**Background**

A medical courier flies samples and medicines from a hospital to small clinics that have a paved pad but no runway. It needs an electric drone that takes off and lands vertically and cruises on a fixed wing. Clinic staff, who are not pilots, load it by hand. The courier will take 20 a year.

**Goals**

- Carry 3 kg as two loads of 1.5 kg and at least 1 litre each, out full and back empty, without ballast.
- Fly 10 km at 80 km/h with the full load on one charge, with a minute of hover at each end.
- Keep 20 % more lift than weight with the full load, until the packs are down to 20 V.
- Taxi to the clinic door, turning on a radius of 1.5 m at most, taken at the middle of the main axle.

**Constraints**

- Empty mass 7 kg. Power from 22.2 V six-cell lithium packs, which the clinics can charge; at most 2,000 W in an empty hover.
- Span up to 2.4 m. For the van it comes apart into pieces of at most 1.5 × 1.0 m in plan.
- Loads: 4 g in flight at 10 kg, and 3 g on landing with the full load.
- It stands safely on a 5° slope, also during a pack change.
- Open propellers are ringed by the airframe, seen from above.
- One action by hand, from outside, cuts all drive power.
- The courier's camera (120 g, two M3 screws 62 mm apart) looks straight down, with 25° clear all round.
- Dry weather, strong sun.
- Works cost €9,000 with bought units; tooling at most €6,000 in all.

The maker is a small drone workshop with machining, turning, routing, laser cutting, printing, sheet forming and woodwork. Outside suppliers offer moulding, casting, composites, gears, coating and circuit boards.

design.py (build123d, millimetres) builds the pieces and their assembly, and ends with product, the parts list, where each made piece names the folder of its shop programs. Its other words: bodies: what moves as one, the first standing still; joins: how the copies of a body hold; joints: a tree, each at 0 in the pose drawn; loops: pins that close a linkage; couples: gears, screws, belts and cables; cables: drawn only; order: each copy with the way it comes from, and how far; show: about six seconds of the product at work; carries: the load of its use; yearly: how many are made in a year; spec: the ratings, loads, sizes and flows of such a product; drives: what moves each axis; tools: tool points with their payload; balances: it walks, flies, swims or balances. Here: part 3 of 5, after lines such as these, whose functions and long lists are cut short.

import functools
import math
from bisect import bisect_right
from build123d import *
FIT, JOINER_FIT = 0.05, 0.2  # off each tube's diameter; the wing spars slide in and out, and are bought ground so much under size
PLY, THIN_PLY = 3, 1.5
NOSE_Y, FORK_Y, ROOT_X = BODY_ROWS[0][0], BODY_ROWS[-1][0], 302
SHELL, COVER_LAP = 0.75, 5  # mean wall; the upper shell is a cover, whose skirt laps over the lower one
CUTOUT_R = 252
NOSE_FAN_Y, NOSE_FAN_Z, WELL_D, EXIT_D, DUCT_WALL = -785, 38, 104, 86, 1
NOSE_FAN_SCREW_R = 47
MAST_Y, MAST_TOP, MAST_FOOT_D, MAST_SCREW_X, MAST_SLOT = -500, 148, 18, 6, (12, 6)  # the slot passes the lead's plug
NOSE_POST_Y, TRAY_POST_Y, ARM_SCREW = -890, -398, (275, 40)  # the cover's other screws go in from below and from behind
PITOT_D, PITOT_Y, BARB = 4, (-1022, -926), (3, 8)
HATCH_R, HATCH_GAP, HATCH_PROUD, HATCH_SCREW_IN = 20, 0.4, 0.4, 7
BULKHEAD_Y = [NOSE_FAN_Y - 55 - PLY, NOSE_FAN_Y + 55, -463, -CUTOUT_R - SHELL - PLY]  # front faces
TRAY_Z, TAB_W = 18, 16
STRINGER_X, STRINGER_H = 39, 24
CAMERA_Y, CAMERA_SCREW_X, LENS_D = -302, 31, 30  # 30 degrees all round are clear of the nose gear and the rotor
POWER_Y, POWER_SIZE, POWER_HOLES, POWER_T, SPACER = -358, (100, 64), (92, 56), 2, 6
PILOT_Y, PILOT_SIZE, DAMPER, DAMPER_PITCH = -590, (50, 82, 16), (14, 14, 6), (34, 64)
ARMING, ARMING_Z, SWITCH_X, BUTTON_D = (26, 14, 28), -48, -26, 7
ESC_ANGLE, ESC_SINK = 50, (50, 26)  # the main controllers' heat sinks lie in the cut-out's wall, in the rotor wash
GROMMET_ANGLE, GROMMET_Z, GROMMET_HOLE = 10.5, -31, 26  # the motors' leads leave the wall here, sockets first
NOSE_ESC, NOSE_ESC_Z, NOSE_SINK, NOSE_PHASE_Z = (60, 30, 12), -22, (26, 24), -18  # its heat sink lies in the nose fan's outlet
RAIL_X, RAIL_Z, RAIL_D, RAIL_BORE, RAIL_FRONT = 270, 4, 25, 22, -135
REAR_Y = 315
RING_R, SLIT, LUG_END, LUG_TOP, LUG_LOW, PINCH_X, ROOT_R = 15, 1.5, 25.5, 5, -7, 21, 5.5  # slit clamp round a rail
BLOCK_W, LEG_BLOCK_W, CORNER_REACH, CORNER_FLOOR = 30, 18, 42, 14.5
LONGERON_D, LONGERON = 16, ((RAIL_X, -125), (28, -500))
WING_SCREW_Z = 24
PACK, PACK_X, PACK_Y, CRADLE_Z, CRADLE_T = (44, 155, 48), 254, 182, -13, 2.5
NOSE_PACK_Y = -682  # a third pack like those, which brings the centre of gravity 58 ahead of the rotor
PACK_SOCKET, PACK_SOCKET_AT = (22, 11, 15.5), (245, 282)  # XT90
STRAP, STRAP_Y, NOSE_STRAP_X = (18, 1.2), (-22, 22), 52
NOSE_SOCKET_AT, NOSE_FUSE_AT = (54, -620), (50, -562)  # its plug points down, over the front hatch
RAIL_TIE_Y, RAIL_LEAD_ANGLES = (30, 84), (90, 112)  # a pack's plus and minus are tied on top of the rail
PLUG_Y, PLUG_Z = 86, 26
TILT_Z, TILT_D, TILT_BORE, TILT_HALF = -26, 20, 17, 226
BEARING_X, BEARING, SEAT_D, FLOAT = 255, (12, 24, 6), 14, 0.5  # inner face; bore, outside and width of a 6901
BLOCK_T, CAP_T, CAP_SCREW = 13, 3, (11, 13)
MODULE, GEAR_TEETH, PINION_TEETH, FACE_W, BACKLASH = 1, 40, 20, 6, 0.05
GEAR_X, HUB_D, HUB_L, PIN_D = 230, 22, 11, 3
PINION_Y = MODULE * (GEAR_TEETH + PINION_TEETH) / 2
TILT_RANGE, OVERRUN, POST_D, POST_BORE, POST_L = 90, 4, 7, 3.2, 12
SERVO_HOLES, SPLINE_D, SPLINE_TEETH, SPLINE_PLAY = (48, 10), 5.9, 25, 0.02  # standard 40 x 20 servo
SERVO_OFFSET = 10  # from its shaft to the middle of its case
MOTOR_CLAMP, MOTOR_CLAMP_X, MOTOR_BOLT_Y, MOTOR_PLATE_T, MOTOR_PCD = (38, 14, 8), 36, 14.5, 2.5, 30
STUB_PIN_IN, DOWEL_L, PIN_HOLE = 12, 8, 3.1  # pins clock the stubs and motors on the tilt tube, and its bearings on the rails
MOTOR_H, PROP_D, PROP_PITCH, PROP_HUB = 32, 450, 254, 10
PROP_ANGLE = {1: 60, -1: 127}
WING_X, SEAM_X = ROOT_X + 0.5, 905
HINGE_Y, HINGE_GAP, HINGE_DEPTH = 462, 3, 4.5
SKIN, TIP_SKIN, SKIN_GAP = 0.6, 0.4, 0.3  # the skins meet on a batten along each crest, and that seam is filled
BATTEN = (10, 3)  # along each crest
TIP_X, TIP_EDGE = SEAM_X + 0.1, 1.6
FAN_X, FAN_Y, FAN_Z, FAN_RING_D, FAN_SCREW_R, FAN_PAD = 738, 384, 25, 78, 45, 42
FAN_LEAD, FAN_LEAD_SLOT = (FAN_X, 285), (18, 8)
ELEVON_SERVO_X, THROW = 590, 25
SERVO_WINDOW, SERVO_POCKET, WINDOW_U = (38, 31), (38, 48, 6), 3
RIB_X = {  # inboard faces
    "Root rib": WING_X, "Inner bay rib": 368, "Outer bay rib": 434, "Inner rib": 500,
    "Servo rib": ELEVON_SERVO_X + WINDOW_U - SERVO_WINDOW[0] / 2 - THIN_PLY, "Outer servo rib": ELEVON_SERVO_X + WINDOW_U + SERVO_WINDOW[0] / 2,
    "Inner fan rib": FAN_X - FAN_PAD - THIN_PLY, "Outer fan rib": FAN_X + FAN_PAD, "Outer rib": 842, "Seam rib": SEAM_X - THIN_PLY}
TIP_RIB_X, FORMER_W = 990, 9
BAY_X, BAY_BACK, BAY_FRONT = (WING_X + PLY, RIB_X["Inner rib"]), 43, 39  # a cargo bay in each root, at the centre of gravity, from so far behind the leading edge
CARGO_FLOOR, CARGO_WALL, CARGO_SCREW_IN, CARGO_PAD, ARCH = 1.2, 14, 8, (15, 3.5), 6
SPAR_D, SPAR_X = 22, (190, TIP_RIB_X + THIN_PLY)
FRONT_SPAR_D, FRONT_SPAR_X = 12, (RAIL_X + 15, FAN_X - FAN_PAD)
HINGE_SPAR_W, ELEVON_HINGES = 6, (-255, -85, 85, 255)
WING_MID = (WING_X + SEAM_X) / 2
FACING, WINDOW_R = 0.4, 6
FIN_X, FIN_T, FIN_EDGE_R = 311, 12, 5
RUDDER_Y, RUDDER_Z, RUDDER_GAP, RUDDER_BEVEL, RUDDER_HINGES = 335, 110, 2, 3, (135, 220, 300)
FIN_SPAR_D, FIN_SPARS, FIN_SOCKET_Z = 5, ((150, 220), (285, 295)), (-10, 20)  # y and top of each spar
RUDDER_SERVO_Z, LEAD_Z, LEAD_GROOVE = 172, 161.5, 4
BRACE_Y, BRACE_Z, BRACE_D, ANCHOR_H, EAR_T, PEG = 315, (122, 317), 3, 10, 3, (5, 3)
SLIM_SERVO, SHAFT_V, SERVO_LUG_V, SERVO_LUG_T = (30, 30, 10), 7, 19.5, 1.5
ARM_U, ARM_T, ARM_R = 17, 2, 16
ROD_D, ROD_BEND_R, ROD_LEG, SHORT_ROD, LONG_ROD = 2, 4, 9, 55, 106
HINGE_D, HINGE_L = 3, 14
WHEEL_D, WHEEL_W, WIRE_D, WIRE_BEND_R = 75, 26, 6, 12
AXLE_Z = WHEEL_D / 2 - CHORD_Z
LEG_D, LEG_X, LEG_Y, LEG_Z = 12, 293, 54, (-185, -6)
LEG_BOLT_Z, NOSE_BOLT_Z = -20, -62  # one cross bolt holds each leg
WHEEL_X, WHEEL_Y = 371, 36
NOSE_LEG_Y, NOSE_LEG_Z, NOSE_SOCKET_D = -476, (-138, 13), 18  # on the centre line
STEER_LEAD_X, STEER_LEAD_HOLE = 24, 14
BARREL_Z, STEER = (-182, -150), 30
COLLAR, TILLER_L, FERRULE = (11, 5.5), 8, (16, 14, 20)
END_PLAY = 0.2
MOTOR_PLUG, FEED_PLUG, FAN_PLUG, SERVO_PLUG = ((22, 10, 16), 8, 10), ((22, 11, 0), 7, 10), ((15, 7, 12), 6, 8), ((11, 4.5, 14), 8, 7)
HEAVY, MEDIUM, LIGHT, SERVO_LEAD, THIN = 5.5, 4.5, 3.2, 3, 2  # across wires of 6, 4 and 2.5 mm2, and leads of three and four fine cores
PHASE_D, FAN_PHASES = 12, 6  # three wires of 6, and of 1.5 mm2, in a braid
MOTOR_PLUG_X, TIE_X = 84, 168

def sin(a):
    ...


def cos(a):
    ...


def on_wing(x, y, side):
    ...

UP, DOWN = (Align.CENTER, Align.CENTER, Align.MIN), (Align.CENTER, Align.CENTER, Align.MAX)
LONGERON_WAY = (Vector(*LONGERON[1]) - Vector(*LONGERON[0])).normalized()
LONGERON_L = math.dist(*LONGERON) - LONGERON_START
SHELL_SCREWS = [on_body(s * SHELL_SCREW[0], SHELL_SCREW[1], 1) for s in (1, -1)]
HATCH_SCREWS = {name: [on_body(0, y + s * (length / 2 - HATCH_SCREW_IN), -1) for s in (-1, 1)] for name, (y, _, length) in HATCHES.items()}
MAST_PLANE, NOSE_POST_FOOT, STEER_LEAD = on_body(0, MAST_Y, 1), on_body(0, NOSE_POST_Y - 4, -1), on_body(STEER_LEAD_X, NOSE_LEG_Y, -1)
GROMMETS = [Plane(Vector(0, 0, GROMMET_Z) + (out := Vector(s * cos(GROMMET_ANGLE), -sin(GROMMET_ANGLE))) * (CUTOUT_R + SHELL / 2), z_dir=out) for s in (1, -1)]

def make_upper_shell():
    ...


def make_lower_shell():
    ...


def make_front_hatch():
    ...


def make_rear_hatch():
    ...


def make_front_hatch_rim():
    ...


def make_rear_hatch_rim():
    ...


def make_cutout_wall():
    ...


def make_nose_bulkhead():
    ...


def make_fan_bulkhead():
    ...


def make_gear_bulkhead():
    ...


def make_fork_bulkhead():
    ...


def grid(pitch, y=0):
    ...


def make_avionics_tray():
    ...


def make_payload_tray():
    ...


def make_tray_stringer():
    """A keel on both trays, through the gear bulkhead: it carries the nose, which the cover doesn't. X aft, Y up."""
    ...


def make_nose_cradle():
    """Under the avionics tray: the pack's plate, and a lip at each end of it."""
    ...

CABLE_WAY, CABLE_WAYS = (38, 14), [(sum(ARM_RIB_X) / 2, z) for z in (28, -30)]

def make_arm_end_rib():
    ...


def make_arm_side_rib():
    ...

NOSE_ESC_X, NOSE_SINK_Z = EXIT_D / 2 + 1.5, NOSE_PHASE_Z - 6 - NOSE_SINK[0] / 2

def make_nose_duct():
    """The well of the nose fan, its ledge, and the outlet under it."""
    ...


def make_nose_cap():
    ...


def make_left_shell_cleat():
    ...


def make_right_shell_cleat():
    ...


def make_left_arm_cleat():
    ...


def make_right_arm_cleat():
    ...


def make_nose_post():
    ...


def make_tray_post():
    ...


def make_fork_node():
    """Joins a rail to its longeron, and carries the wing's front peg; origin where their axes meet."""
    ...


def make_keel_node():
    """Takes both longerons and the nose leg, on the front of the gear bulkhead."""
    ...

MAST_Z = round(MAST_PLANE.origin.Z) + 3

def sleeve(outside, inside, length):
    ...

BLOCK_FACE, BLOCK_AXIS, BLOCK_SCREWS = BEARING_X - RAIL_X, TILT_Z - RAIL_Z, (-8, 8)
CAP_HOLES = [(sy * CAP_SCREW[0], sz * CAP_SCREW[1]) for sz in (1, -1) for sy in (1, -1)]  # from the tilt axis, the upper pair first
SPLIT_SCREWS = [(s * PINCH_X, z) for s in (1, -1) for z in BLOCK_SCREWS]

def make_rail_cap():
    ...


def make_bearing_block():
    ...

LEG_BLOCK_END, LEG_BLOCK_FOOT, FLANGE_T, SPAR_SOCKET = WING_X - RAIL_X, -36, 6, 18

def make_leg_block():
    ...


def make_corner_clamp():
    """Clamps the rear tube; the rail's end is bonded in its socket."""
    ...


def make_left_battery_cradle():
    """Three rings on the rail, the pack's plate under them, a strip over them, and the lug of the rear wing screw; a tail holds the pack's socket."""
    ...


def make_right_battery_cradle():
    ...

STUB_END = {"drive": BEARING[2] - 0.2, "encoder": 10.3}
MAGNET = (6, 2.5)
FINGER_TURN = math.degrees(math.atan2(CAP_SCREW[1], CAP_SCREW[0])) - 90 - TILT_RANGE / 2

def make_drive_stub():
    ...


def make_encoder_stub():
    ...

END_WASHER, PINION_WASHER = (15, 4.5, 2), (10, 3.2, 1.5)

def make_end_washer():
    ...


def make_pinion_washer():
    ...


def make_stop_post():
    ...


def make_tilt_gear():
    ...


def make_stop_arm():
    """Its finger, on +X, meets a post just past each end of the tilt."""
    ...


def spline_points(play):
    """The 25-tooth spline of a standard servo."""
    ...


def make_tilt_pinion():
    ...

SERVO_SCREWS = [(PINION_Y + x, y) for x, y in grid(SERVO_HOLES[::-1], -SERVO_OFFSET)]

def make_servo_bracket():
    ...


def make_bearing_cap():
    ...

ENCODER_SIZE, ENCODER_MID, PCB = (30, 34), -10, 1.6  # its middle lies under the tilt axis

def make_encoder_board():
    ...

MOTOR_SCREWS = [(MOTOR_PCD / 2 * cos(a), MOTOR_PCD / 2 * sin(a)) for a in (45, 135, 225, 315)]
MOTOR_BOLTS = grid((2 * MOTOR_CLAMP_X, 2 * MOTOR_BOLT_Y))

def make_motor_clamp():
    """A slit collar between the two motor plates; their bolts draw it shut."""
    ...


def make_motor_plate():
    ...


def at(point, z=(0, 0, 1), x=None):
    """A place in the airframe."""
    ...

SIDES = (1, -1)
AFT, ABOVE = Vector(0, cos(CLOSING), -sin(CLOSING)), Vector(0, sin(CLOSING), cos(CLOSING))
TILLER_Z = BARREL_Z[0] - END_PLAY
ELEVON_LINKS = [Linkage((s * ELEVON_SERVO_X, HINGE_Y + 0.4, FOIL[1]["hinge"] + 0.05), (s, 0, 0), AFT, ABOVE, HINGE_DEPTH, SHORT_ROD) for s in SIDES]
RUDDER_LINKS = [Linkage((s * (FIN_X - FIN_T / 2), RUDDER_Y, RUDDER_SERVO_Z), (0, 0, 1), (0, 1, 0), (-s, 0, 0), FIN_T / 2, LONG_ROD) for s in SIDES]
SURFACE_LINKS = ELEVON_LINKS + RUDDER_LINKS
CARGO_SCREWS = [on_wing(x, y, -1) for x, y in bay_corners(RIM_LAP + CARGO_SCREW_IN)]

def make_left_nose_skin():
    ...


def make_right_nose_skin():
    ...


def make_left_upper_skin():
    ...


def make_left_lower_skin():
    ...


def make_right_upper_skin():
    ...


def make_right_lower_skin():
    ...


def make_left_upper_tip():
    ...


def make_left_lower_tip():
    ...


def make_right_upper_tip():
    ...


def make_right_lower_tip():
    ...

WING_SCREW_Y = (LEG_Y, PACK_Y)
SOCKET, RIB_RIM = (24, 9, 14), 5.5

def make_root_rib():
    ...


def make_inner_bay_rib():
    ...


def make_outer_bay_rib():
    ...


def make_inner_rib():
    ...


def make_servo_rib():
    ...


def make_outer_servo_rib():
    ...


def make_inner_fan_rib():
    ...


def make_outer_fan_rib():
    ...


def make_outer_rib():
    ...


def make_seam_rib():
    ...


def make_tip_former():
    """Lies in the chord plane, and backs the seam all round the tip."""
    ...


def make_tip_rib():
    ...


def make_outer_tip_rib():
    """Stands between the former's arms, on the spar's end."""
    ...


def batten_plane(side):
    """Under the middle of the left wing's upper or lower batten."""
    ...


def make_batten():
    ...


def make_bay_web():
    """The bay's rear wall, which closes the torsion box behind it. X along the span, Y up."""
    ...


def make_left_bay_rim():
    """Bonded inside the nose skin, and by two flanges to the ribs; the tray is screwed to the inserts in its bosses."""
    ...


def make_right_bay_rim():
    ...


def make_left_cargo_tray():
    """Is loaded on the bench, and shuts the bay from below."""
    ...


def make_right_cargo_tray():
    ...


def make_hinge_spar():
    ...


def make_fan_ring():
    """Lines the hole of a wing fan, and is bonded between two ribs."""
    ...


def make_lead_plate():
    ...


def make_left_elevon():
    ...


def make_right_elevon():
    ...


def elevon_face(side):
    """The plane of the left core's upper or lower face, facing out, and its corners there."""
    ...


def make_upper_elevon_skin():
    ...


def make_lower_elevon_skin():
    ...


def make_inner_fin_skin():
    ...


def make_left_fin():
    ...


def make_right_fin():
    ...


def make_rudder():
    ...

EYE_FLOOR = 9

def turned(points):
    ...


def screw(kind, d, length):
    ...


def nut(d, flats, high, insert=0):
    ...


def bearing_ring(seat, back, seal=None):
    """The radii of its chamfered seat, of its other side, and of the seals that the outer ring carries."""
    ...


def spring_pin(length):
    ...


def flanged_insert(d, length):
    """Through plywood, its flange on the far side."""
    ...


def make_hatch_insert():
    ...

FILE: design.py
def make_keeper():
    """Its four teeth spring against the rod."""
    blank = sleeve(5, ROD_D - 0.1, 0.3)
    with BuildPart() as part:
        add(blank)
        for turn in 0, 90:
            Box(3.6, 0.2, 1, rotation=(0, 0, turn), mode=Mode.SUBTRACT)
    return part.part


def grommet(hole):
    r, groove = hole / 2, SHELL / 2 + 0.25
    side = [(r - 2, 1.2), (r - 1, 2), (r + 2, 2), (r + 2.5, groove), (r, groove)]
    return turned(side + [(x, -z) for x, z in side[::-1]])


def make_oval_grommet():
    with BuildPart() as part:
        with BuildSketch():
            SlotOverall(CABLE_WAY[0] + 3, CABLE_WAY[1] + 3)
        extrude(amount=PLY / 2 + 1, both=True)
        with BuildSketch():
            SlotOverall(CABLE_WAY[0] + 4, CABLE_WAY[1] + 4)
            SlotOverall(*CABLE_WAY, mode=Mode.SUBTRACT)
        extrude(amount=PLY / 2, both=True, mode=Mode.SUBTRACT)
        with BuildSketch():
            SlotOverall(CABLE_WAY[0] - 3, CABLE_WAY[1] - 3)
        extrude(amount=PLY, both=True, mode=Mode.SUBTRACT)
    return part.part


PHASE_Y, RAIL_LEAD_R = -(TILT_D + PHASE_D) / 2 - 0.1, (RAIL_D + HEAVY) / 2 + 0.1


def cable_tie(d, *others):
    """Round a tube and what lies on it: circles, each given by its centre and diameter."""
    with BuildPart() as part:
        with BuildSketch():
            with BuildLine():
                for centre, across in ((0, 0), d), *others:
                    CenterArc(centre, across / 2, 0, 360)
            loop = make_hull()
            offset(amount=1)
            add(loop, mode=Mode.SUBTRACT)
        extrude(amount=1.8, both=True)
        with Locations((d / 2 + 2.5, 0, 0)):
            Box(4, 5, 5)
    return part.part


def make_cable_tie():
    return cable_tie(TILT_D, ((PHASE_Y, 0), PHASE_D + 0.4))


def make_socket_tie():
    width, thick, _ = MOTOR_PLUG[0]
    return cable_tie(TILT_D, *[((s * (width / 2 - 0.65), TILT_D / 2 + up), 2) for s in SIDES for up in (0.65, thick - 0.65)])


def make_rail_tie():
    return cable_tie(RAIL_D, *[((RAIL_LEAD_R * cos(a), RAIL_LEAD_R * sin(a)), HEAVY + 0.4) for a in RAIL_LEAD_ANGLES])


def tongue(size, length, tight=0):
    """The keyed part of a plug, or the mouth that takes it."""
    with BuildPart() as part:
        with BuildSketch():
            Trapezoid(size[0] - 3 + tight, size[1] - 3 + tight, 70)
        extrude(amount=length)
    return part.part


def with_mouths(blank, *mouths):
    """A unit with its sockets; each is a plane that faces into the unit, and a kind of plug."""
    cutters = [plane * tongue(size, depth) for plane, (size, depth, _) in mouths]
    with BuildPart() as part:
        add(blank)
        add(cutters, mode=Mode.SUBTRACT)
    return part.part


def end_mouth(size, end):
    return Plane((end * size[0] / 2, 0, size[2] / 2), (0, 1, 0), (-end, 0, 0))


def unit(size, top=None, corner=2):
    """A boxed unit standing on z = 0; top: a smaller box on it, for its sockets or heat sink."""
    with BuildPart() as part:
        with BuildSketch():
            RectangleRounded(size[0], size[1], corner)
        extrude(amount=size[2])
        if top:
            with Locations((0, 0, size[2])):
                Box(*top, align=UP)
    return part.part


def controller(size, sink, high, sink_x=0):
    blank = unit(size)
    with BuildPart() as part:
        add(blank)
        with Locations((sink_x, 0, size[2] + high)):
            Box(*sink, high, align=DOWN)
            with GridLocations(0, 4, 1, sink[1] // 4 - 1):
                Box(sink[0], 2, high - 1, align=DOWN, mode=Mode.SUBTRACT)
    return part.part


MAIN_ESC, FAN_ESC = (72, 36, 13), (46, 24, 8)
NOSE_FEED_MOUTH = Plane((18, -NOSE_ESC[1] / 2, NOSE_ESC[2] / 2), (1, 0, 0), (0, 1, 0))
NOSE_PHASE_MOUTH = Plane((NOSE_PHASE_Z - NOSE_ESC_Z, 0, NOSE_ESC[2]), (0, 1, 0), (0, 0, -1))


def make_fan_controller():
    return with_mouths(controller(FAN_ESC, (30, 20), 3), *[(end_mouth(FAN_ESC, end), FAN_PLUG) for end in SIDES])


def make_nose_fan_controller():
    return with_mouths(controller(NOSE_ESC, NOSE_SINK, 3, NOSE_SINK_Z - NOSE_ESC_Z), (NOSE_FEED_MOUTH, FEED_PLUG), (NOSE_PHASE_MOUTH, MOTOR_PLUG))


def make_main_controller():
    """Its heat sink stands in a well, and reaches just into the wall."""
    blank = with_mouths(unit(MAIN_ESC, (*ESC_SINK, SHELL)), (end_mouth(MAIN_ESC, 1), FEED_PLUG))
    with BuildPart() as part:
        add(blank)
        with Locations((0, 0, MAIN_ESC[2] + SHELL)), GridLocations(4, 0, ESC_SINK[0] // 4, 1):
            Box(2, ESC_SINK[1], 4, align=DOWN, mode=Mode.SUBTRACT)
    return part.part


PILOT_COLUMNS, PILOT_ROWS, PILOT_ENDS = (18, 6), (22, 8, -6), (-14, 0, 14)  # sockets in its face, and in both ends


def make_autopilot():
    blank = unit(PILOT_SIZE, corner=5)
    with BuildPart() as part:
        add(blank)
        with Locations(*[(s * x, -y, PILOT_SIZE[2]) for s in (1, -1) for x in PILOT_COLUMNS for y in PILOT_ROWS]):
            Box(9, 4.5, 1.5, align=DOWN, mode=Mode.SUBTRACT)
        with Locations(*[(x, s * PILOT_SIZE[1] / 2, PILOT_SIZE[2] / 2) for s in (1, -1) for x in PILOT_ENDS]):
            Box(9, 3, 4.5, mode=Mode.SUBTRACT)
    return part.part


def make_damper():
    with BuildPart() as part:
        Box(*DAMPER, align=UP)
    return part.part


def make_camera():
    with BuildPart() as part:
        with BuildSketch():
            RectangleRounded(2 * CAMERA_SCREW_X + 10, 40, 4)
            with Locations((CAMERA_SCREW_X, 0), (-CAMERA_SCREW_X, 0)):
                Circle(1.7, mode=Mode.SUBTRACT)
        extrude(amount=2)
        with BuildSketch():
            RectangleRounded(52, 39, 5)
        extrude(amount=44)
        Cylinder(LENS_D / 2, 70, align=UP)
        with Locations((0, 0, 70)):
            Cylinder(LENS_D / 2 - 3, 3, align=DOWN, mode=Mode.SUBTRACT)
    return part.part


def make_satellite_receiver():
    with BuildPart() as part:
        with BuildSketch():
            RectangleRounded(44, 44, 5)
        extrude(amount=10)
        fillet(part.edges().group_by(Axis.Z)[-1], 2)
        Cylinder(5.5, 12, align=DOWN)
        Cylinder(3, 12, align=DOWN, mode=Mode.SUBTRACT)
    return part.part


def barb():
    """For a hose of 4 x 2.5."""
    r, length = BARB[0] / 2, BARB[1]
    return turned([(0.6, 0), (r - 0.2, 0), (r - 0.2, length - 3), (r + 0.1, length - 3), (r - 0.4, length), (0.6, length)])


PITOT_L = PITOT_Y[1] - PITOT_Y[0]
STATIC_BARB = Plane((2.2, 0, PITOT_L - 5), z_dir=(sin(35), 0, cos(35)))


def make_pitot_tube():
    """Total pressure goes from the tip to the straight barb, static from four holes to the slanted one."""
    nipple, blank = barb(), turned([(0.6, 0), (1, 0), (PITOT_D / 2, 3), (PITOT_D / 2, PITOT_L - 10), (3.5, PITOT_L - 10), (3.5, PITOT_L), (0.6, PITOT_L)])
    with BuildPart() as part:
        add(blank)
        with Locations((0, 0, PITOT_L), STATIC_BARB):
            add(nipple)
        with Locations(*[Plane((0, 0, 6 * PITOT_D), z_dir=(cos(a), sin(a), 0)).offset(PITOT_D / 2) for a in range(45, 360, 90)]):
            Cylinder(0.35, 1.6, mode=Mode.SUBTRACT)
    return part.part


AIRSPEED, PORT_X = (22, 20, 10), 6


def make_airspeed_sensor():
    nipple, blank = barb(), unit(AIRSPEED)
    with BuildPart() as part:
        add(blank)
        with Locations(*[(s * PORT_X, 0, AIRSPEED[2]) for s in SIDES]):
            add(nipple)
    return part.part


def socket(size, mouth):
    """A keyed socket standing on z = 0, open there."""
    cutter = tongue(size, mouth)
    with BuildPart() as part:
        Box(*size, align=UP)
        add(cutter, mode=Mode.SUBTRACT)
    return part.part


def plug(size, mouth, grip):
    key = tongue(size, mouth, 0.06)
    with BuildPart() as part:
        add(key)
        Box(size[0] - 2, size[1] - 1, grip, align=DOWN)
    return part.part


def make_arming_key():
    blank = plug(ARMING, 10, 24)
    with BuildPart() as part:
        add(blank)
        with Locations(Plane((0, 0, -17), z_dir=(0, 1, 0))):
            Cylinder(4.5, 20, mode=Mode.SUBTRACT)
    return part.part


def make_safety_switch():
    with BuildPart() as part:
        Box(12, ARMING[1], 14, align=UP)
        Cylinder(BUTTON_D / 2, 12, align=DOWN)
    return part.part


def battery(size):
    """Z along the pack."""
    with BuildPart() as part:
        with BuildSketch():
            RectangleRounded(size[0], size[2], 3)
        extrude(amount=size[1])
    return part.part


def strap(size, plate):
    """Round a pack and the plate that it lies against."""
    with BuildPart() as part:
        with BuildSketch():
            RectangleRounded(size[0] + 2 * STRAP[1], size[2] + plate + 2 * STRAP[1], STRAP[1])
            Rectangle(size[0], size[2] + plate, mode=Mode.SUBTRACT)
        extrude(amount=STRAP[0] / 2, both=True)
    return part.part


MOTOR_SHAFT = MOTOR_H + PROP_HUB + 13


def make_motor_stator():
    blank = turned([(4.05, 0), (21, 0), (24, 4), (24, 7), (9, 7), (9, 10), (24.5, 10), (24.5, 25), (4.05, 25)])
    with BuildPart() as part:
        add(blank)
        with Locations(*MOTOR_SCREWS):
            Cylinder(2, 6.5, align=UP, mode=Mode.SUBTRACT)
    return part.part


def make_motor_bell():
    blank = turned([(0, 2), (4, 2), (4, 25.1), (7, 25.1), (7, 27), (25, 27), (25, 8), (29, 8), (29, 27), (26, 30), (12, 30), (12, MOTOR_H), (4, MOTOR_H), (4, MOTOR_SHAFT), (0, MOTOR_SHAFT)])
    with BuildPart() as part:
        add(blank)
        with Locations((0, 0, 26)), PolarLocations(18.5, 6):
            Cylinder(5, 6, align=UP, mode=Mode.SUBTRACT)
    return part.part


def propeller(hand):
    """Two blades along X; hand 1 lifts when it turns anticlockwise seen from above."""
    rows = [(7, 14, 6), (30, 22, 5.5), (60, 33, 5), (100, 36, 4), (145, 31, 3), (190, 22, 2), (215, 14, 1.4), (PROP_D / 2, 6, 0.8)]  # radius, chord, thickness
    with BuildPart() as blade:
        for r, chord, thick in rows:
            with BuildSketch(Plane.YZ.offset(r)):
                Ellipse(chord / 2, thick / 2, rotation=hand * min(math.degrees(math.atan(PROP_PITCH / 2 / math.pi / r)), 26, r / 2))
        loft()
    with BuildPart() as part:
        Cylinder(13, PROP_HUB, rotation=(0, 0, 90))
        for turn in 0, 180:
            add(blade.part, rotation=(0, 0, turn))
        Cylinder(4, PROP_HUB, mode=Mode.SUBTRACT)
    return part.part


FANS = {"nose": (80, 8), "wing": (70, 15)}  # bore, and the intake's height over the mounting face


def fan_housing(kind):
    r, top = FANS[kind][0] / 2, FANS[kind][1]
    low = top - 58
    duct = turned([(r, low), (r + 2, low), (r + 2, top - 5), (r + 4.4, top - 1.5), (r + 4.4, top), (r + 3, top), (r + 0.8, top - 2), (r, top - 5)])
    motor = turned([(0, low - 18), (12, low - 18), (15, low - 12), (15, top - 24), (2.55, top - 24), (2.55, top - 36), (0, top - 36)])
    with BuildPart() as part:
        add([duct, motor])
        with Locations((0, 0, top - 28)), PolarLocations((r + 15) / 2, 4, 45):
            Box(r - 13, 1.5, 24, align=DOWN)
        with BuildSketch():
            Circle(WELL_D / 2 - 1) if kind == "nose" else SlotOverall(2 * FAN_SCREW_R + 10, 14, rotation=90)
            Circle(r + 1, mode=Mode.SUBTRACT)
            with PolarLocations(NOSE_FAN_SCREW_R, 3) if kind == "nose" else PolarLocations(FAN_SCREW_R, 2, 90):
                Circle(1.2, mode=Mode.SUBTRACT)
        extrude(amount=2)
    return part.part


def fan_rotor(kind):
    """z = 0 under the spinner."""
    r = FANS[kind][0] / 2 - 0.5
    hub = turned([(0, -27.9), (2.5, -27.9), (2.5, -15.9), (15, -15.9), (15, -5), (12, -1.5), (8, 0), (2.5, 0), (2.5, 5), (0, 5)])
    with BuildPart() as blade:
        for x, chord, angle in (12, 13, 48), (r, 20, 28):
            with BuildSketch(Plane.YZ.offset(x)), Locations((0, -9.5)):
                Rectangle(chord, 1.2, rotation=angle)
        loft()
        Cylinder(r, 60, mode=Mode.INTERSECT)
    with BuildPart() as part:
        add(hub)
        with PolarLocations(0, 6):
            add(blade.part)
    return part.part


def make_spinner():
    return turned([(2.5, 0), (8, 0), (7.4, 4), (5.4, 8), (2.4, 11), (0, 11.6), (0, 6), (2.5, 6)])


def make_tilt_servo():
    """Z along its shaft, z = 0 on the tabs' face toward it; the case reaches down along -Y."""
    with BuildPart() as part:
        with Locations((0, -SERVO_OFFSET, 7.5)):
            Box(20, 40, 37, align=DOWN)
        with BuildSketch():
            with Locations((0, -SERVO_OFFSET)):
                RectangleRounded(18, 54, 2)
            with Locations(*grid(SERVO_HOLES[::-1], -SERVO_OFFSET)):
                Circle(1.7, mode=Mode.SUBTRACT)
        extrude(amount=-2.5)
        with Locations((0, 0, 7.5)):
            Cylinder(4.05, 6, align=DOWN, mode=Mode.SUBTRACT)
    return part.part


def make_tilt_servo_output():
    """z = 0 on the shoulder that the pinion sits on."""
    with BuildPart() as part:
        Cylinder(4, 6.45, align=DOWN)
        with BuildSketch():
            Polygon(*spline_points(0), align=None)
        extrude(amount=5)
        with Locations((0, 0, 5)):
            Cylinder(1.5, 8, align=DOWN, mode=Mode.SUBTRACT)
    return part.part


def make_slim_servo():
    """X along its shaft, Y toward the hinge."""
    with BuildPart() as part:
        Box(*SLIM_SERVO)
        fillet(part.edges().filter_by(Axis.X), 1)
        with BuildSketch():
            SlotOverall(2 * SERVO_LUG_V + 7, 9, rotation=90)
            with Locations((0, SERVO_LUG_V), (0, -SERVO_LUG_V)):
                Circle(1.2, mode=Mode.SUBTRACT)
        extrude(amount=SERVO_LUG_T / 2, both=True)
        with Locations(Plane((SLIM_SERVO[0] / 2, SHAFT_V, 0), z_dir=(1, 0, 0))):
            Cylinder(2.55, 6, align=DOWN, mode=Mode.SUBTRACT)
    return part.part


def make_slim_servo_arm():
    """Z along the shaft, X along the arm."""
    with BuildPart() as part:
        with BuildSketch():
            Circle(4)
            with Locations((ARM_R / 2, 0)):
                SlotOverall(ARM_R + 6, 6)
            with Locations((ARM_R, 0)):
                Circle(ROD_D / 2 + 0.05, mode=Mode.SUBTRACT)
        extrude(amount=ARM_T)
        Cylinder(2.5, ARM_U - SLIM_SERVO[0] / 2 + 5.95, align=DOWN)
    return part.part


def hinge_half(way):
    """X along the pin; the fork (way -1) is fixed, the tongue (way 1) carries the pin."""
    with BuildPart() as part:
        with Locations(Plane((0, way * HINGE_GAP / 2, 0), z_dir=(0, way, 0))):
            Cylinder((HINGE_D - 0.05) / 2, HINGE_L, align=UP)
        with BuildSketch(Plane.YZ):
            Circle(1.3)
            with Locations((way * 1.1, 0)):
                Rectangle(2.2, 1.2)
        extrude(amount=1.3 if way < 0 else 0.5, both=True)
        with Locations(Plane.YZ):
            if way < 0:
                Cylinder(1.45, 1.1, mode=Mode.SUBTRACT)
                Cylinder(0.53, 3, mode=Mode.SUBTRACT)
            else:
                Cylinder(0.5, 2.6)
    return part.part


def make_tyre():
    with BuildPart() as part:
        with BuildSketch(Plane.XZ) as section:
            Polygon((17, -12), (WHEEL_D / 2, -12), (WHEEL_D / 2, 12), (17, 12), align=None)
            fillet(section.vertices().group_by(Axis.X)[-1], 11)
        revolve(axis=Axis.Z)
    return part.part


def make_wheel_hub():
    half = WHEEL_W / 2
    side = [(WIRE_D / 2 + 0.1, half), (5, half), (6, 9), (14, 9), (17, 11.5)]
    return turned([(r, -z) for r, z in side] + side[::-1])


# ---- Places

def on_rail(s, y):
    return at((s * RAIL_X, y, RAIL_Z), (0, -s, 0), (s, 0, 0))


def on_tilt(x, way, y=0, z=0, turn=0):
    """Z along the tilt axis, at y and z from it."""
    return at((x, y, TILT_Z + z), (way, 0, 0), (0, cos(turn), sin(turn)))


def on_rotor(h, height, x=0, y=0, turn=0):
    """On the upper (h = 1) or lower (h = -1) motor's side, Z away from the tilt axis."""
    return at((x, y, TILT_Z + h * height), (0, 0, h), (cos(turn), sin(turn), 0))


def handed(s, plane, thick):
    """A flat piece on a plane of the left side, or in its mirror image."""
    flip = lambda v: Vector(s * v.X, v.Y, v.Z)
    return at(flip(plane.origin + plane.z_dir * thick * (s < 0)), flip(plane.z_dir) * s, flip(plane.x_dir))


def sided_plane(s, plane):
    return Plane(*[Vector(s * v.X, v.Y, v.Z) for v in (plane.origin, plane.x_dir, plane.z_dir)])


def across(s, x, thick=PLY):
    """A rib whose inboard face is at x."""
    return at((x if s > 0 else -x - thick, 0, 0), (1, 0, 0), (0, 1, 0))


def hanging(x, y, z=TRAY_Z):
    return at((x, y, z), (0, 0, -1), (1, 0, 0))


def on_plane(plane, out=0):
    return at(plane.origin + plane.z_dir * out, plane.z_dir, plane.x_dir)


FRAME = at((0, 0, 0))
FLIP = Rot(180, 0, 0)
SIDEWAYS = Plane.YZ.location  # Z along X
UPRIGHT = Location(Plane((0, 0, 0), (1, 0, 0), (0, 1, 0)))  # Z along Y
RAIL_L = REAR_Y - CORNER_FLOOR - RAIL_FRONT
MOTOR_Z = MOTOR_CLAMP[1] + MOTOR_PLATE_T
PINION_TURN = 180 / PINION_TEETH
GEAR_FACE = GEAR_X + HUB_L + FACE_W
CAP_X = BEARING_X - CAP_T
POST_HOLES = [CAP_HOLES[0], CAP_HOLES[3]]
BOARD_Z = TRAY_Z - SPACER
FAN_PLACES = [("nose", (0, NOSE_FAN_Y, NOSE_FAN_Z)), ("wing", (FAN_X, FAN_Y, FAN_Z)), ("wing", (-FAN_X, FAN_Y, FAN_Z))]
SPINNERS = [at(Vector(point) + Vector(0, 0, FANS[kind][1] - 8)) for kind, point in FAN_PLACES]
ESC_WAYS = [Vector(s * cos(ESC_ANGLE), -sin(ESC_ANGLE), 0) for s in SIDES]
LONGERON_WAYS = [Vector(s * LONGERON_WAY.X, LONGERON_WAY.Y, 0) for s in SIDES]
MAIN_ESCS = [at(way * (CUTOUT_R + SHELL + MAIN_ESC[2]), -way, way.cross(Vector(0, 0, s))) for s, way in zip(SIDES, ESC_WAYS)]
FAN_ESC_AT, FAN_FUSE, FAN_FUSE_AT = (72, -326), (12, 22, 10), (67, -386)
FAN_ESCS = [hanging(s * FAN_ESC_AT[0], FAN_ESC_AT[1]) * Rot(0, 0, 90) for s in SIDES]
NOSE_ESC_PLACE = at((-NOSE_ESC_X - NOSE_ESC[2], NOSE_FAN_Y, NOSE_ESC_Z), (1, 0, 0), (0, 0, 1))
MOTOR_SOCKETS = [at((s * MOTOR_PLUG_X, 0, TILT_Z + s * (TILT_D + MOTOR_PLUG[0][1]) / 2), (s, 0, 0), (0, 1, 0)) for s in SIDES]
LEAD_PLATE = on_wing(*FAN_LEAD, 1).offset(0.08)
FAN_SOCKET = Plane(LEAD_PLATE.from_local_coords((0, 32, 1.5 + FAN_PLUG[0][1] / 2)), LEAD_PLATE.x_dir, -LEAD_PLATE.y_dir)
FAN_SOCKETS = [on_plane(sided_plane(s, FAN_SOCKET)) for s in SIDES]
SERVO_PLUG_AT = (LEAD_Z - RUDDER_SERVO_Z, -4, SERVO_PLUG[0][1] / 2 - SERVO_POCKET[2])  # under the servo
SERVO_SOCKETS = [at(k.point(*SERVO_PLUG_AT) + k.v * k.servo_v, -k.v, k.u) for k in SURFACE_LINKS]
ELEVONS = [Plane(k.point(WING_MID - ELEVON_SERVO_X, 0, -FACING), (1, 0, 0), ABOVE) for k in ELEVON_LINKS]
ELEVON_SKINS = {side: Plane(ELEVONS[0].location * elevon_face(side)[0].location).offset(FACING * min(side, 0)) for side in SIDES}
REGULATOR, REGULATOR_AT = (22, 44, 10), (43, -424)
SHELF_X, RADIO, RADIO_Y, RECEIVER, RECEIVER_Y = -46, (28, 52, 11), -548, (24, 46, 13), -606
ANTENNA_Z = (-98, -48)
PACK_FRONT, PACK_Z = PACK_Y - PACK[1] / 2, CRADLE_Z - PACK[2] / 2
NOSE_PACK_Z = TRAY_Z - CRADLE_T - PACK[2] / 2
NOSE_PACK_PLACE = at((0, NOSE_PACK_Y, NOSE_PACK_Z), (-1, 0, 0), (0, -1, 0))
PACK_GRIP, PACK_MOUTH_Z, NOSE_MOUTH_Z = 12, CRADLE_Z + CRADLE_T - PACK_SOCKET[2], TRAY_Z + PLY - PACK_SOCKET[2]

PACK_SOCKETS = [at((s * PACK_SOCKET_AT[0], PACK_SOCKET_AT[1], PACK_MOUTH_Z)) for s in SIDES] + [at((*NOSE_SOCKET_AT, NOSE_MOUTH_Z))]
LEG_BOLTS = [*[(Plane((s * LEG_X, LEG_Y, LEG_BOLT_Z), z_dir=(0, 1, 0)), LEG_BLOCK_W / 2) for s in SIDES], (Plane((0, NOSE_LEG_Y, NOSE_BOLT_Z), z_dir=(-1, 0, 0)), NOSE_SOCKET_D / 2 - 0.5)]
CARGO_PLANES = [sided_plane(s, plane) for s in SIDES for plane in CARGO_SCREWS]
WHEELS = [Vector(WHEEL_X, WHEEL_Y, AXLE_Z), Vector(-WHEEL_X, WHEEL_Y, AXLE_Z), Vector(0, NOSE_LEG_Y, AXLE_Z)]
COLLARS = [at(wheel + Vector(way * (WHEEL_W / 2 + END_PLAY), 0, 0), (way, 0, 0), (0, 0, -1)) for wheel, s in zip(WHEELS, (1, -1, 1)) for way in (-s, s)]
COLLARS.append(at((0, NOSE_LEG_Y, BARREL_Z[1] + END_PLAY), x=(0, -1, 0)))
TILLER = at((0, NOSE_LEG_Y, TILLER_Z - TILLER_L))
FERRULES = [at((s * LEG_X, LEG_Y, LEG_Z[0]), x=(0, 1, 0)) for s in SIDES]
ROD_U = ARM_U + ARM_T + ROD_BEND_R + 0.1
HINGES = [link.hinge(WING_MID + x - ELEVON_SERVO_X) for link in ELEVON_LINKS for x in ELEVON_HINGES] + [link.hinge(z - RUDDER_SERVO_Z) for link in RUDDER_LINKS for z in RUDDER_HINGES]
EAR_X = FIN_X - FIN_T / 2 - ANCHOR_H
BRACES = [(Vector(s * EAR_X, BRACE_Y + s * EAR_T, BRACE_Z[1]), Vector(-s * EAR_X, BRACE_Y + s * EAR_T, BRACE_Z[0])) for s in SIDES]  # upper and lower end
EYES = [(s, a, (b - a).normalized()) for s, ends in zip(SIDES, BRACES) for a, b in (ends, ends[::-1])]
TUBES = {  # carbon: outside, bore, length
    "Rail": (RAIL_D, RAIL_BORE, RAIL_L), "Rear tube": (RAIL_D, RAIL_BORE, 2 * ROOT_X), "Tilt tube": (TILT_D, TILT_BORE, 2 * TILT_HALF),
    "Longeron": (LONGERON_D, LONGERON_D - 2, LONGERON_L), "Wing spar": (SPAR_D - JOINER_FIT, SPAR_D - 2, SPAR_X[1] - SPAR_X[0]),
    "Front spar": (FRONT_SPAR_D - JOINER_FIT, FRONT_SPAR_D - 2, FRONT_SPAR_X[1] - FRONT_SPAR_X[0]), "Main leg": (LEG_D, LEG_D - 2, LEG_Z[1] - LEG_Z[0]),
    "Nose leg": (LEG_D, LEG_D - 2, NOSE_LEG_Z[1] - NOSE_LEG_Z[0]), "Mast": (6, 4, MAST_TOP - MAST_Z),
    "Front fin spar": (FIN_SPAR_D, 3, FIN_SPARS[0][1] - FIN_SOCKET_Z[0]), "Rear fin spar": (FIN_SPAR_D, 3, FIN_SPARS[1][1] - FIN_SOCKET_Z[0]),
    "Brace": (BRACE_D, 0, (BRACES[0][1] - BRACES[0][0]).length - 2 * EYE_FLOOR)}


JOINERS = ("Wing spar", "Front spar")
TUBE_HOLES = {  # from its start, and through how many walls; they are drilled through the holes of the mating pieces
    "Rail": [(-RAIL_FRONT, 1)], "Main leg": [(LEG_BOLT_Z - LEG_Z[0], 2)], "Nose leg": [(NOSE_BOLT_Z - NOSE_LEG_Z[0], 2)],
    "Tilt tube": [(TILT_HALF + s * x, walls) for s in SIDES for x, walls in ((MOTOR_CLAMP_X, 1), (TILT_HALF - STUB_PIN_IN, 2))]}


def tube(name):
    d, inside, length = TUBES[name]
    blank = sleeve(d - FIT * (name not in JOINERS), inside, length)
    with BuildPart() as part:
        add(blank)
        for z, walls in TUBE_HOLES.get(name, ()):
            with Locations(Plane((0, d, z), z_dir=(0, -1, 0))):
                Cylinder(PIN_HOLE / 2, d * walls, align=UP, mode=Mode.SUBTRACT)
    return part.part


def copies(piece, places):
    return [place * piece for place in places]


if __name__ == "__main__":
    assembly = Compound(children=[
        FRAME * make_upper_shell(),  # Upper shell-1
        FRAME * make_lower_shell(),  # Lower shell-1
        FRAME * make_cutout_wall(),  # Cutout wall-1
        FRAME * make_front_hatch(),  # Front hatch-1
        FRAME * make_rear_hatch(),  # Rear hatch-1
        FRAME * make_front_hatch_rim(),  # Front hatch rim-1
        FRAME * make_rear_hatch_rim(),  # Rear hatch rim-1
        *copies(make_hatch_insert(), [on_plane(p, -SHELL - 0.05) for pair in HATCH_SCREWS.values() for p in pair]),  # Hatch insert
        *copies(screw("button", 3, 6), [on_plane(p, HATCH_PROUD - 0.1) for pair in HATCH_SCREWS.values() for p in pair]),  # Hatch screw
        at((0, BULKHEAD_Y[0] + PLY, 0), (0, -1, 0), (1, 0, 0)) * make_nose_bulkhead(),  # Nose bulkhead-1
        at((0, BULKHEAD_Y[1] + PLY, 0), (0, -1, 0), (1, 0, 0)) * make_fan_bulkhead(),  # Fan bulkhead-1
        at((0, BULKHEAD_Y[2] + PLY, 0), (0, -1, 0), (1, 0, 0)) * make_gear_bulkhead(),  # Gear bulkhead-1
        at((0, BULKHEAD_Y[3] + PLY, 0), (0, -1, 0), (1, 0, 0)) * make_fork_bulkhead(),  # Fork bulkhead-1
        at((0, 0, TRAY_Z)) * make_avionics_tray(),  # Avionics tray-1
        at((0, 0, TRAY_Z)) * make_payload_tray(),  # Payload tray-1
        *copies(make_tray_stringer(), [across(s, STRINGER_X - PLY / 2) * Pos(0, TRAY_Z + PLY) for s in SIDES]),  # Tray stringer
        hanging(0, NOSE_PACK_Y) * make_nose_cradle(),  # Nose cradle-1
        *copies(make_arm_end_rib(), [at((0, FORK_Y - PLY * (s < 0), 0), (0, -s, 0), (s, 0, 0)) for s in SIDES]),  # Arm end rib
        *copies(make_oval_grommet(), [at((s * x, FORK_Y - PLY / 2, z), (0, 1, 0), (1, 0, 0)) for s in SIDES for x, z in CABLE_WAYS]),  # Oval grommet
        *copies(make_arm_side_rib(), [across(s, ROOT_X - PLY) for s in SIDES]),  # Arm side rib
        at((0, NOSE_FAN_Y, 0)) * make_nose_duct(),  # Nose duct-1
        at((0, NOSE_Y, 0)) * make_nose_cap(),  # Nose cap-1
        FRAME * make_left_shell_cleat(),  # Left shell cleat-1
        FRAME * make_right_shell_cleat(),  # Right shell cleat-1
        FRAME * make_left_arm_cleat(),  # Left arm cleat-1
        FRAME * make_right_arm_cleat(),  # Right arm cleat-1
        FRAME * make_nose_post(),  # Nose post-1
        FRAME * make_tray_post(),  # Tray post-1
        *copies(screw("tapping", 2.9, 9.5), [*[on_plane(p, 0.02) for p in (*SHELL_SCREWS, NOSE_POST_FOOT)], hanging(0, TRAY_POST_Y)]),  # Shell screw
        *copies(screw("tapping", 2.2, 9.5), [at((s * ARM_SCREW[0], FORK_Y, ARM_SCREW[1]), (0, 1, 0)) for s in SIDES]),  # Arm screw
        FRAME * make_keel_node(),  # Keel node-1
        *copies(make_fork_node(), [at((s * RAIL_X, LONGERON[0][1], RAIL_Z), (0, 0, s), (s, 0, 0)) for s in SIDES]),  # Fork node
        *copies(tube("Longeron"), [at((s * LONGERON[1][0], LONGERON[1][1], RAIL_Z), -way) for s, way in zip(SIDES, LONGERON_WAYS)]),  # Longeron
        *copies(tube("Rail"), [at((s * RAIL_X, RAIL_FRONT, RAIL_Z), (0, 1, 0), (-1, 0, 0)) for s in SIDES]),  # Rail
        at((-ROOT_X, REAR_Y, RAIL_Z), (1, 0, 0)) * tube("Rear tube"),  # Rear tube-1
        *copies(make_bearing_block(), [on_rail(s, 0) for s in SIDES]),  # Bearing block
        *copies(make_rail_cap(), [on_rail(s, 0) for s in SIDES]),  # Rail cap
        *copies(spring_pin(DOWEL_L), [*[at((s * RAIL_X, 0, RAIL_Z + RING_R - DOWEL_L)) for s in SIDES], *[on_rotor(1, MOTOR_CLAMP[1] - DOWEL_L, s * MOTOR_CLAMP_X) for s in SIDES]]),  # Dowel
        *copies(make_rail_tie(), [on_rail(s, y) for s in SIDES for y in RAIL_TIE_Y]),  # Rail tie
        *copies(make_leg_block(), [on_rail(s, LEG_Y) for s in SIDES]),  # Leg block
        on_rail(1, PACK_Y) * make_left_battery_cradle(),  # Left battery cradle-1
        at((-RAIL_X, PACK_Y, RAIL_Z), (0, -1, 0), (1, 0, 0)) * make_right_battery_cradle(),  # Right battery cradle-1
        *copies(make_corner_clamp(), [at((s * RAIL_X, REAR_Y, RAIL_Z), (1, 0, 0), (0, 1, 0)) for s in SIDES]),  # Corner clamp
        *copies(screw("cap", 3, 12), [at((s * x, y, RAIL_Z + LUG_TOP)) for s in SIDES for x, y in (
            *[(RAIL_X + x, y) for x, y in SPLIT_SCREWS], (RAIL_X - PINCH_X, LEG_Y), *[(RAIL_X + x, REAR_Y + PINCH_X) for x in BLOCK_SCREWS])]),  # Clamp screw

        on_tilt(-TILT_HALF, 1) * tube("Tilt tube"),  # Tilt tube-1
        on_tilt(-BEARING_X, -1) * make_drive_stub(),  # Drive stub-1
        on_tilt(BEARING_X, 1, turn=FINGER_TURN) * make_encoder_stub(),  # Encoder stub-1
        on_tilt(-GEAR_X, -1) * make_tilt_gear(),  # Tilt gear-1
        on_tilt(GEAR_X, 1, turn=FINGER_TURN) * make_stop_arm(),  # Stop arm-1
        *copies(spring_pin(TILT_D), [on_rotor(1, -TILT_D / 2, s * (TILT_HALF - STUB_PIN_IN)) for s in SIDES]),  # Stub pin
        *copies(spring_pin(HUB_D), [on_tilt(s * (GEAR_X + HUB_L / 2), s, turn=turn) * UPRIGHT * Pos(0, 0, -HUB_D / 2) for s, turn in zip(SIDES, (FINGER_TURN, 0))]),  # Hub pin
        *copies(bearing_ring(BEARING[0] / 2, 7.9), [on_tilt(s * BEARING_X, s) for s in SIDES]),  # Bearing inner ring
        *copies(bearing_ring(BEARING[1] / 2, 10, 8), [on_tilt(s * BEARING_X, s) for s in SIDES]),  # Bearing outer ring
        on_tilt(-BEARING_X - BEARING[2], -1) * make_end_washer(),  # End washer-1
        on_tilt(-BEARING_X - BEARING[2] - END_WASHER[2], -1) * screw("button", 4, 10),  # End screw-1
        on_tilt(BEARING_X + STUB_END["encoder"], -1) * sleeve(MAGNET[0], 0, MAGNET[1]),  # Magnet-1
        on_tilt(CAP_X, 1) * make_bearing_cap(),  # Bearing cap-1
        on_tilt(-BEARING_X, 1) * make_servo_bracket(),  # Servo bracket-1
        *copies(screw("button", 3, 8), [on_tilt(s * CAP_X, -s, *hole) for s in SIDES for hole in CAP_HOLES if s < 0 or hole not in POST_HOLES]),  # Cap screw
        *copies(make_stop_post(), [on_tilt(CAP_X, -1, *hole) for hole in POST_HOLES]),  # Stop post
        *copies(screw("cap", 3, 20), [on_tilt(CAP_X - POST_L, -1, *hole) for hole in POST_HOLES]),  # Post screw
        on_tilt(BEARING_X + BLOCK_T + PCB, -1, turn=180) * make_encoder_board(),  # Encoder board-1
        *copies(screw("button", 3, 6), [on_tilt(BEARING_X + BLOCK_T + PCB, 1, *hole) for hole in CAP_HOLES[2:]]),  # Encoder screw
        on_tilt(-BEARING_X, 1, PINION_Y) * make_tilt_servo(),  # Tilt servo-1
        on_tilt(-GEAR_FACE, 1, PINION_Y, turn=PINION_TURN) * make_tilt_servo_output(),  # Tilt servo output-1
        on_tilt(-GEAR_FACE, 1, PINION_Y, turn=PINION_TURN) * make_tilt_pinion(),  # Tilt pinion-1
        on_tilt(FACE_W - GEAR_FACE, 1, PINION_Y) * make_pinion_washer(),  # Pinion washer-1
        on_tilt(FACE_W + PINION_WASHER[2] - GEAR_FACE, 1, PINION_Y) * screw("button", 3, 8),  # Pinion screw-1
        *copies(screw("button", 3, 6), [on_tilt(-BEARING_X - 2.5, -1, *hole) for hole in SERVO_SCREWS]),  # Tilt servo screw
        *copies(make_motor_clamp(), [on_tilt(s * MOTOR_CLAMP_X, 1) for s in SIDES]),  # Motor clamp
        *copies(make_cable_tie(), [on_tilt(s * TIE_X, 1) for s in SIDES]),  # Cable tie
        *copies(make_socket_tie(), [on_tilt(s * (MOTOR_PLUG_X + MOTOR_PLUG[0][2] / 2), s) for s in SIDES]),  # Socket tie
        *copies(socket(*MOTOR_PLUG[:2]), MOTOR_SOCKETS),  # Motor socket
        *copies(plug(*MOTOR_PLUG), [*MOTOR_SOCKETS, NOSE_ESC_PLACE * NOSE_PHASE_MOUTH.location]),  # Motor plug
        *copies(grommet(GROMMET_HOLE), [on_plane(plane) for plane in GROMMETS]),  # Grommet
        on_plane(STEER_LEAD, -SHELL / 2) * grommet(STEER_LEAD_HOLE),  # Belly grommet-1
        *copies(make_motor_plate(), [on_rotor(h, MOTOR_CLAMP[1]) for h in SIDES]),  # Motor plate
        *copies(screw("cap", 3, 40), [on_rotor(1, MOTOR_Z, *hole) for hole in MOTOR_BOLTS]),  # Motor bolt
        *copies(nut(3, 5.5, 2.4, 1.6), [on_rotor(-1, MOTOR_Z, *hole) for hole in MOTOR_BOLTS]),  # Motor nut
        *copies(screw("button", 4, 8), [on_rotor(h, MOTOR_CLAMP[1], *hole) * FLIP for h in SIDES for hole in MOTOR_SCREWS]),  # Motor screw
        *copies(make_motor_stator(), [on_rotor(h, MOTOR_Z) for h in SIDES]),  # Motor stator
        *copies(make_motor_bell(), [on_rotor(h, MOTOR_Z) for h in SIDES]),  # Motor bell
        on_rotor(1, MOTOR_Z + MOTOR_H + PROP_HUB / 2, turn=PROP_ANGLE[1]) * propeller(1),  # Upper propeller-1
        on_rotor(1, -MOTOR_Z - MOTOR_H - PROP_HUB / 2, turn=PROP_ANGLE[-1]) * propeller(-1),  # Lower propeller-1
        *copies(sleeve(16, 8.4, 1.6), [on_rotor(h, MOTOR_Z + MOTOR_H + PROP_HUB) for h in SIDES]),  # Propeller washer
        *copies(nut(8, 13, 6.8, 2.4), [on_rotor(h, MOTOR_Z + MOTOR_H + PROP_HUB + 1.6) for h in SIDES]),  # Propeller nut

        at(FAN_PLACES[0][1]) * fan_housing("nose"),  # Nose fan housing-1
        SPINNERS[0] * fan_rotor("nose"),  # Nose fan rotor-1
        *copies(fan_housing("wing"), [at(point) for _, point in FAN_PLACES[1:]]),  # Wing fan housing
        *copies(fan_rotor("wing"), SPINNERS[1:]),  # Wing fan rotor
        *copies(make_spinner(), SPINNERS),  # Spinner
        *copies(screw("tapping", 2.2, 9.5), [at((NOSE_FAN_SCREW_R * cos(a), NOSE_FAN_Y + NOSE_FAN_SCREW_R * sin(a), NOSE_FAN_Z + 2)) for a in (0, 120, 240)]
                + [at((s * FAN_X, FAN_Y + way * FAN_SCREW_R, FAN_Z + 2)) for s in SIDES for way in SIDES]),  # Fan screw

        FRAME * make_left_nose_skin(),  # Left nose skin-1
        FRAME * make_right_nose_skin(),  # Right nose skin-1
        FRAME * make_left_upper_skin(),  # Left upper skin-1
        FRAME * make_left_lower_skin(),  # Left lower skin-1
        FRAME * make_right_upper_skin(),  # Right upper skin-1
        FRAME * make_right_lower_skin(),  # Right lower skin-1
        FRAME * make_left_upper_tip(),  # Left upper tip-1
        FRAME * make_left_lower_tip(),  # Left lower tip-1
        FRAME * make_right_upper_tip(),  # Right upper tip-1
        FRAME * make_right_lower_tip(),  # Right lower tip-1
        *copies(make_root_rib(), [across(s, WING_X) for s in SIDES]),  # Root rib
        *copies(make_inner_bay_rib(), [across(s, RIB_X["Inner bay rib"], THIN_PLY) for s in SIDES]),  # Inner bay rib
        *copies(make_outer_bay_rib(), [across(s, RIB_X["Outer bay rib"], THIN_PLY) for s in SIDES]),  # Outer bay rib
        *copies(make_inner_rib(), [across(s, RIB_X["Inner rib"], THIN_PLY) for s in SIDES]),  # Inner rib
        *copies(make_servo_rib(), [across(s, RIB_X["Servo rib"], THIN_PLY) for s in SIDES]),  # Servo rib
        *copies(make_outer_servo_rib(), [across(s, RIB_X["Outer servo rib"], THIN_PLY) for s in SIDES]),  # Outer servo rib
        *copies(make_inner_fan_rib(), [across(s, RIB_X["Inner fan rib"], THIN_PLY) for s in SIDES]),  # Inner fan rib
        *copies(make_outer_fan_rib(), [across(s, RIB_X["Outer fan rib"], THIN_PLY) for s in SIDES]),  # Outer fan rib
        *copies(make_outer_rib(), [across(s, RIB_X["Outer rib"], THIN_PLY) for s in SIDES]),  # Outer rib
        *copies(make_seam_rib(), [across(s, RIB_X["Seam rib"], THIN_PLY) for s in SIDES]),  # Seam rib
        *copies(make_tip_rib(), [across(s, TIP_X) for s in SIDES]),  # Tip rib
        *copies(make_outer_tip_rib(), [across(s, TIP_RIB_X, THIN_PLY) for s in SIDES]),  # Outer tip rib
        *copies(make_tip_former(), [handed(s, Plane.XY.offset(-THIN_PLY / 2), THIN_PLY) for s in SIDES]),  # Tip former
        *copies(make_batten(), [handed(s, batten_plane(side), BATTEN[1]) for s in SIDES for side in SIDES]),  # Batten
        *copies(make_bay_web(), [handed(s, Plane.XZ.offset(-BAY_BACK - THIN_PLY), THIN_PLY) for s in SIDES]),  # Bay web
        FRAME * make_left_bay_rim(),  # Left bay rim-1
        FRAME * make_right_bay_rim(),  # Right bay rim-1
        FRAME * make_left_cargo_tray(),  # Left cargo tray-1
        FRAME * make_right_cargo_tray(),  # Right cargo tray-1
        *copies(make_hatch_insert(), [on_plane(p, -SKIN - 0.1) for p in CARGO_PLANES]),  # Bay insert
        *copies(screw("button", 3, 6), [on_plane(p, CARGO_FLOOR - SKIN - 0.1) for p in CARGO_PLANES]),  # Cargo screw
        *copies(tube("Wing spar"), [at((s * SPAR_X[0], REAR_Y, RAIL_Z), (s, 0, 0)) for s in SIDES]),  # Wing spar
        *copies(tube("Front spar"), [at((s * FRONT_SPAR_X[0], LEG_Y, RAIL_Z), (s, 0, 0)) for s in SIDES]),  # Front spar
        *copies(make_hinge_spar(), [at((s * WING_MID, 0, 0)) for s in SIDES]),  # Hinge spar
        *copies(make_fan_ring(), [at((s * FAN_X, FAN_Y, 0)) for s in SIDES]),  # Fan ring
        *copies(make_lead_plate(), [handed(s, LEAD_PLATE, 1.5) for s in SIDES]),  # Lead plate
        *copies(socket(*FAN_PLUG[:2]), FAN_SOCKETS),  # Fan socket
        *copies(plug(*FAN_PLUG), [*FAN_SOCKETS, *[place * end_mouth(FAN_ESC, -1).location for place in FAN_ESCS]]),  # Fan plug
        *copies(flanged_insert(4, 7), [at((s * WING_X, y, WING_SCREW_Z), (s, 0, 0)) for s in SIDES for y in WING_SCREW_Y]),  # Wing insert
        *copies(screw("cap", 4, 12), [at((s * (WING_X - FLANGE_T), y, WING_SCREW_Z), (-s, 0, 0)) for s in SIDES for y in WING_SCREW_Y]),  # Wing screw
        *copies(socket(SOCKET, 8), [at((s * WING_X, PLUG_Y, PLUG_Z), (s, 0, 0), (0, s, 0)) for s in SIDES]),  # Wing socket
        *copies(plug(SOCKET, 8, 9), [at((s * WING_X, PLUG_Y, PLUG_Z), (s, 0, 0), (0, s, 0)) for s in SIDES]),  # Wing plug
        on_plane(ELEVONS[0]) * make_left_elevon(),  # Left elevon-1
        on_plane(ELEVONS[1]) * make_right_elevon(),  # Right elevon-1
        *copies(make_upper_elevon_skin(), [handed(s, ELEVON_SKINS[1], FACING) for s in SIDES]),  # Upper elevon skin
        *copies(make_lower_elevon_skin(), [handed(s, ELEVON_SKINS[-1], FACING) for s in SIDES]),  # Lower elevon skin

        across(1, FIN_X, 0) * make_left_fin(),  # Left fin-1
        across(-1, FIN_X, 0) * make_right_fin(),  # Right fin-1
        *copies(make_rudder(), [across(s, FIN_X, 0) for s in SIDES]),  # Rudder
        *copies(make_inner_fin_skin(), [across(s, FIN_X - FIN_T / 2, FACING) for s in SIDES]),  # Inner fin skin
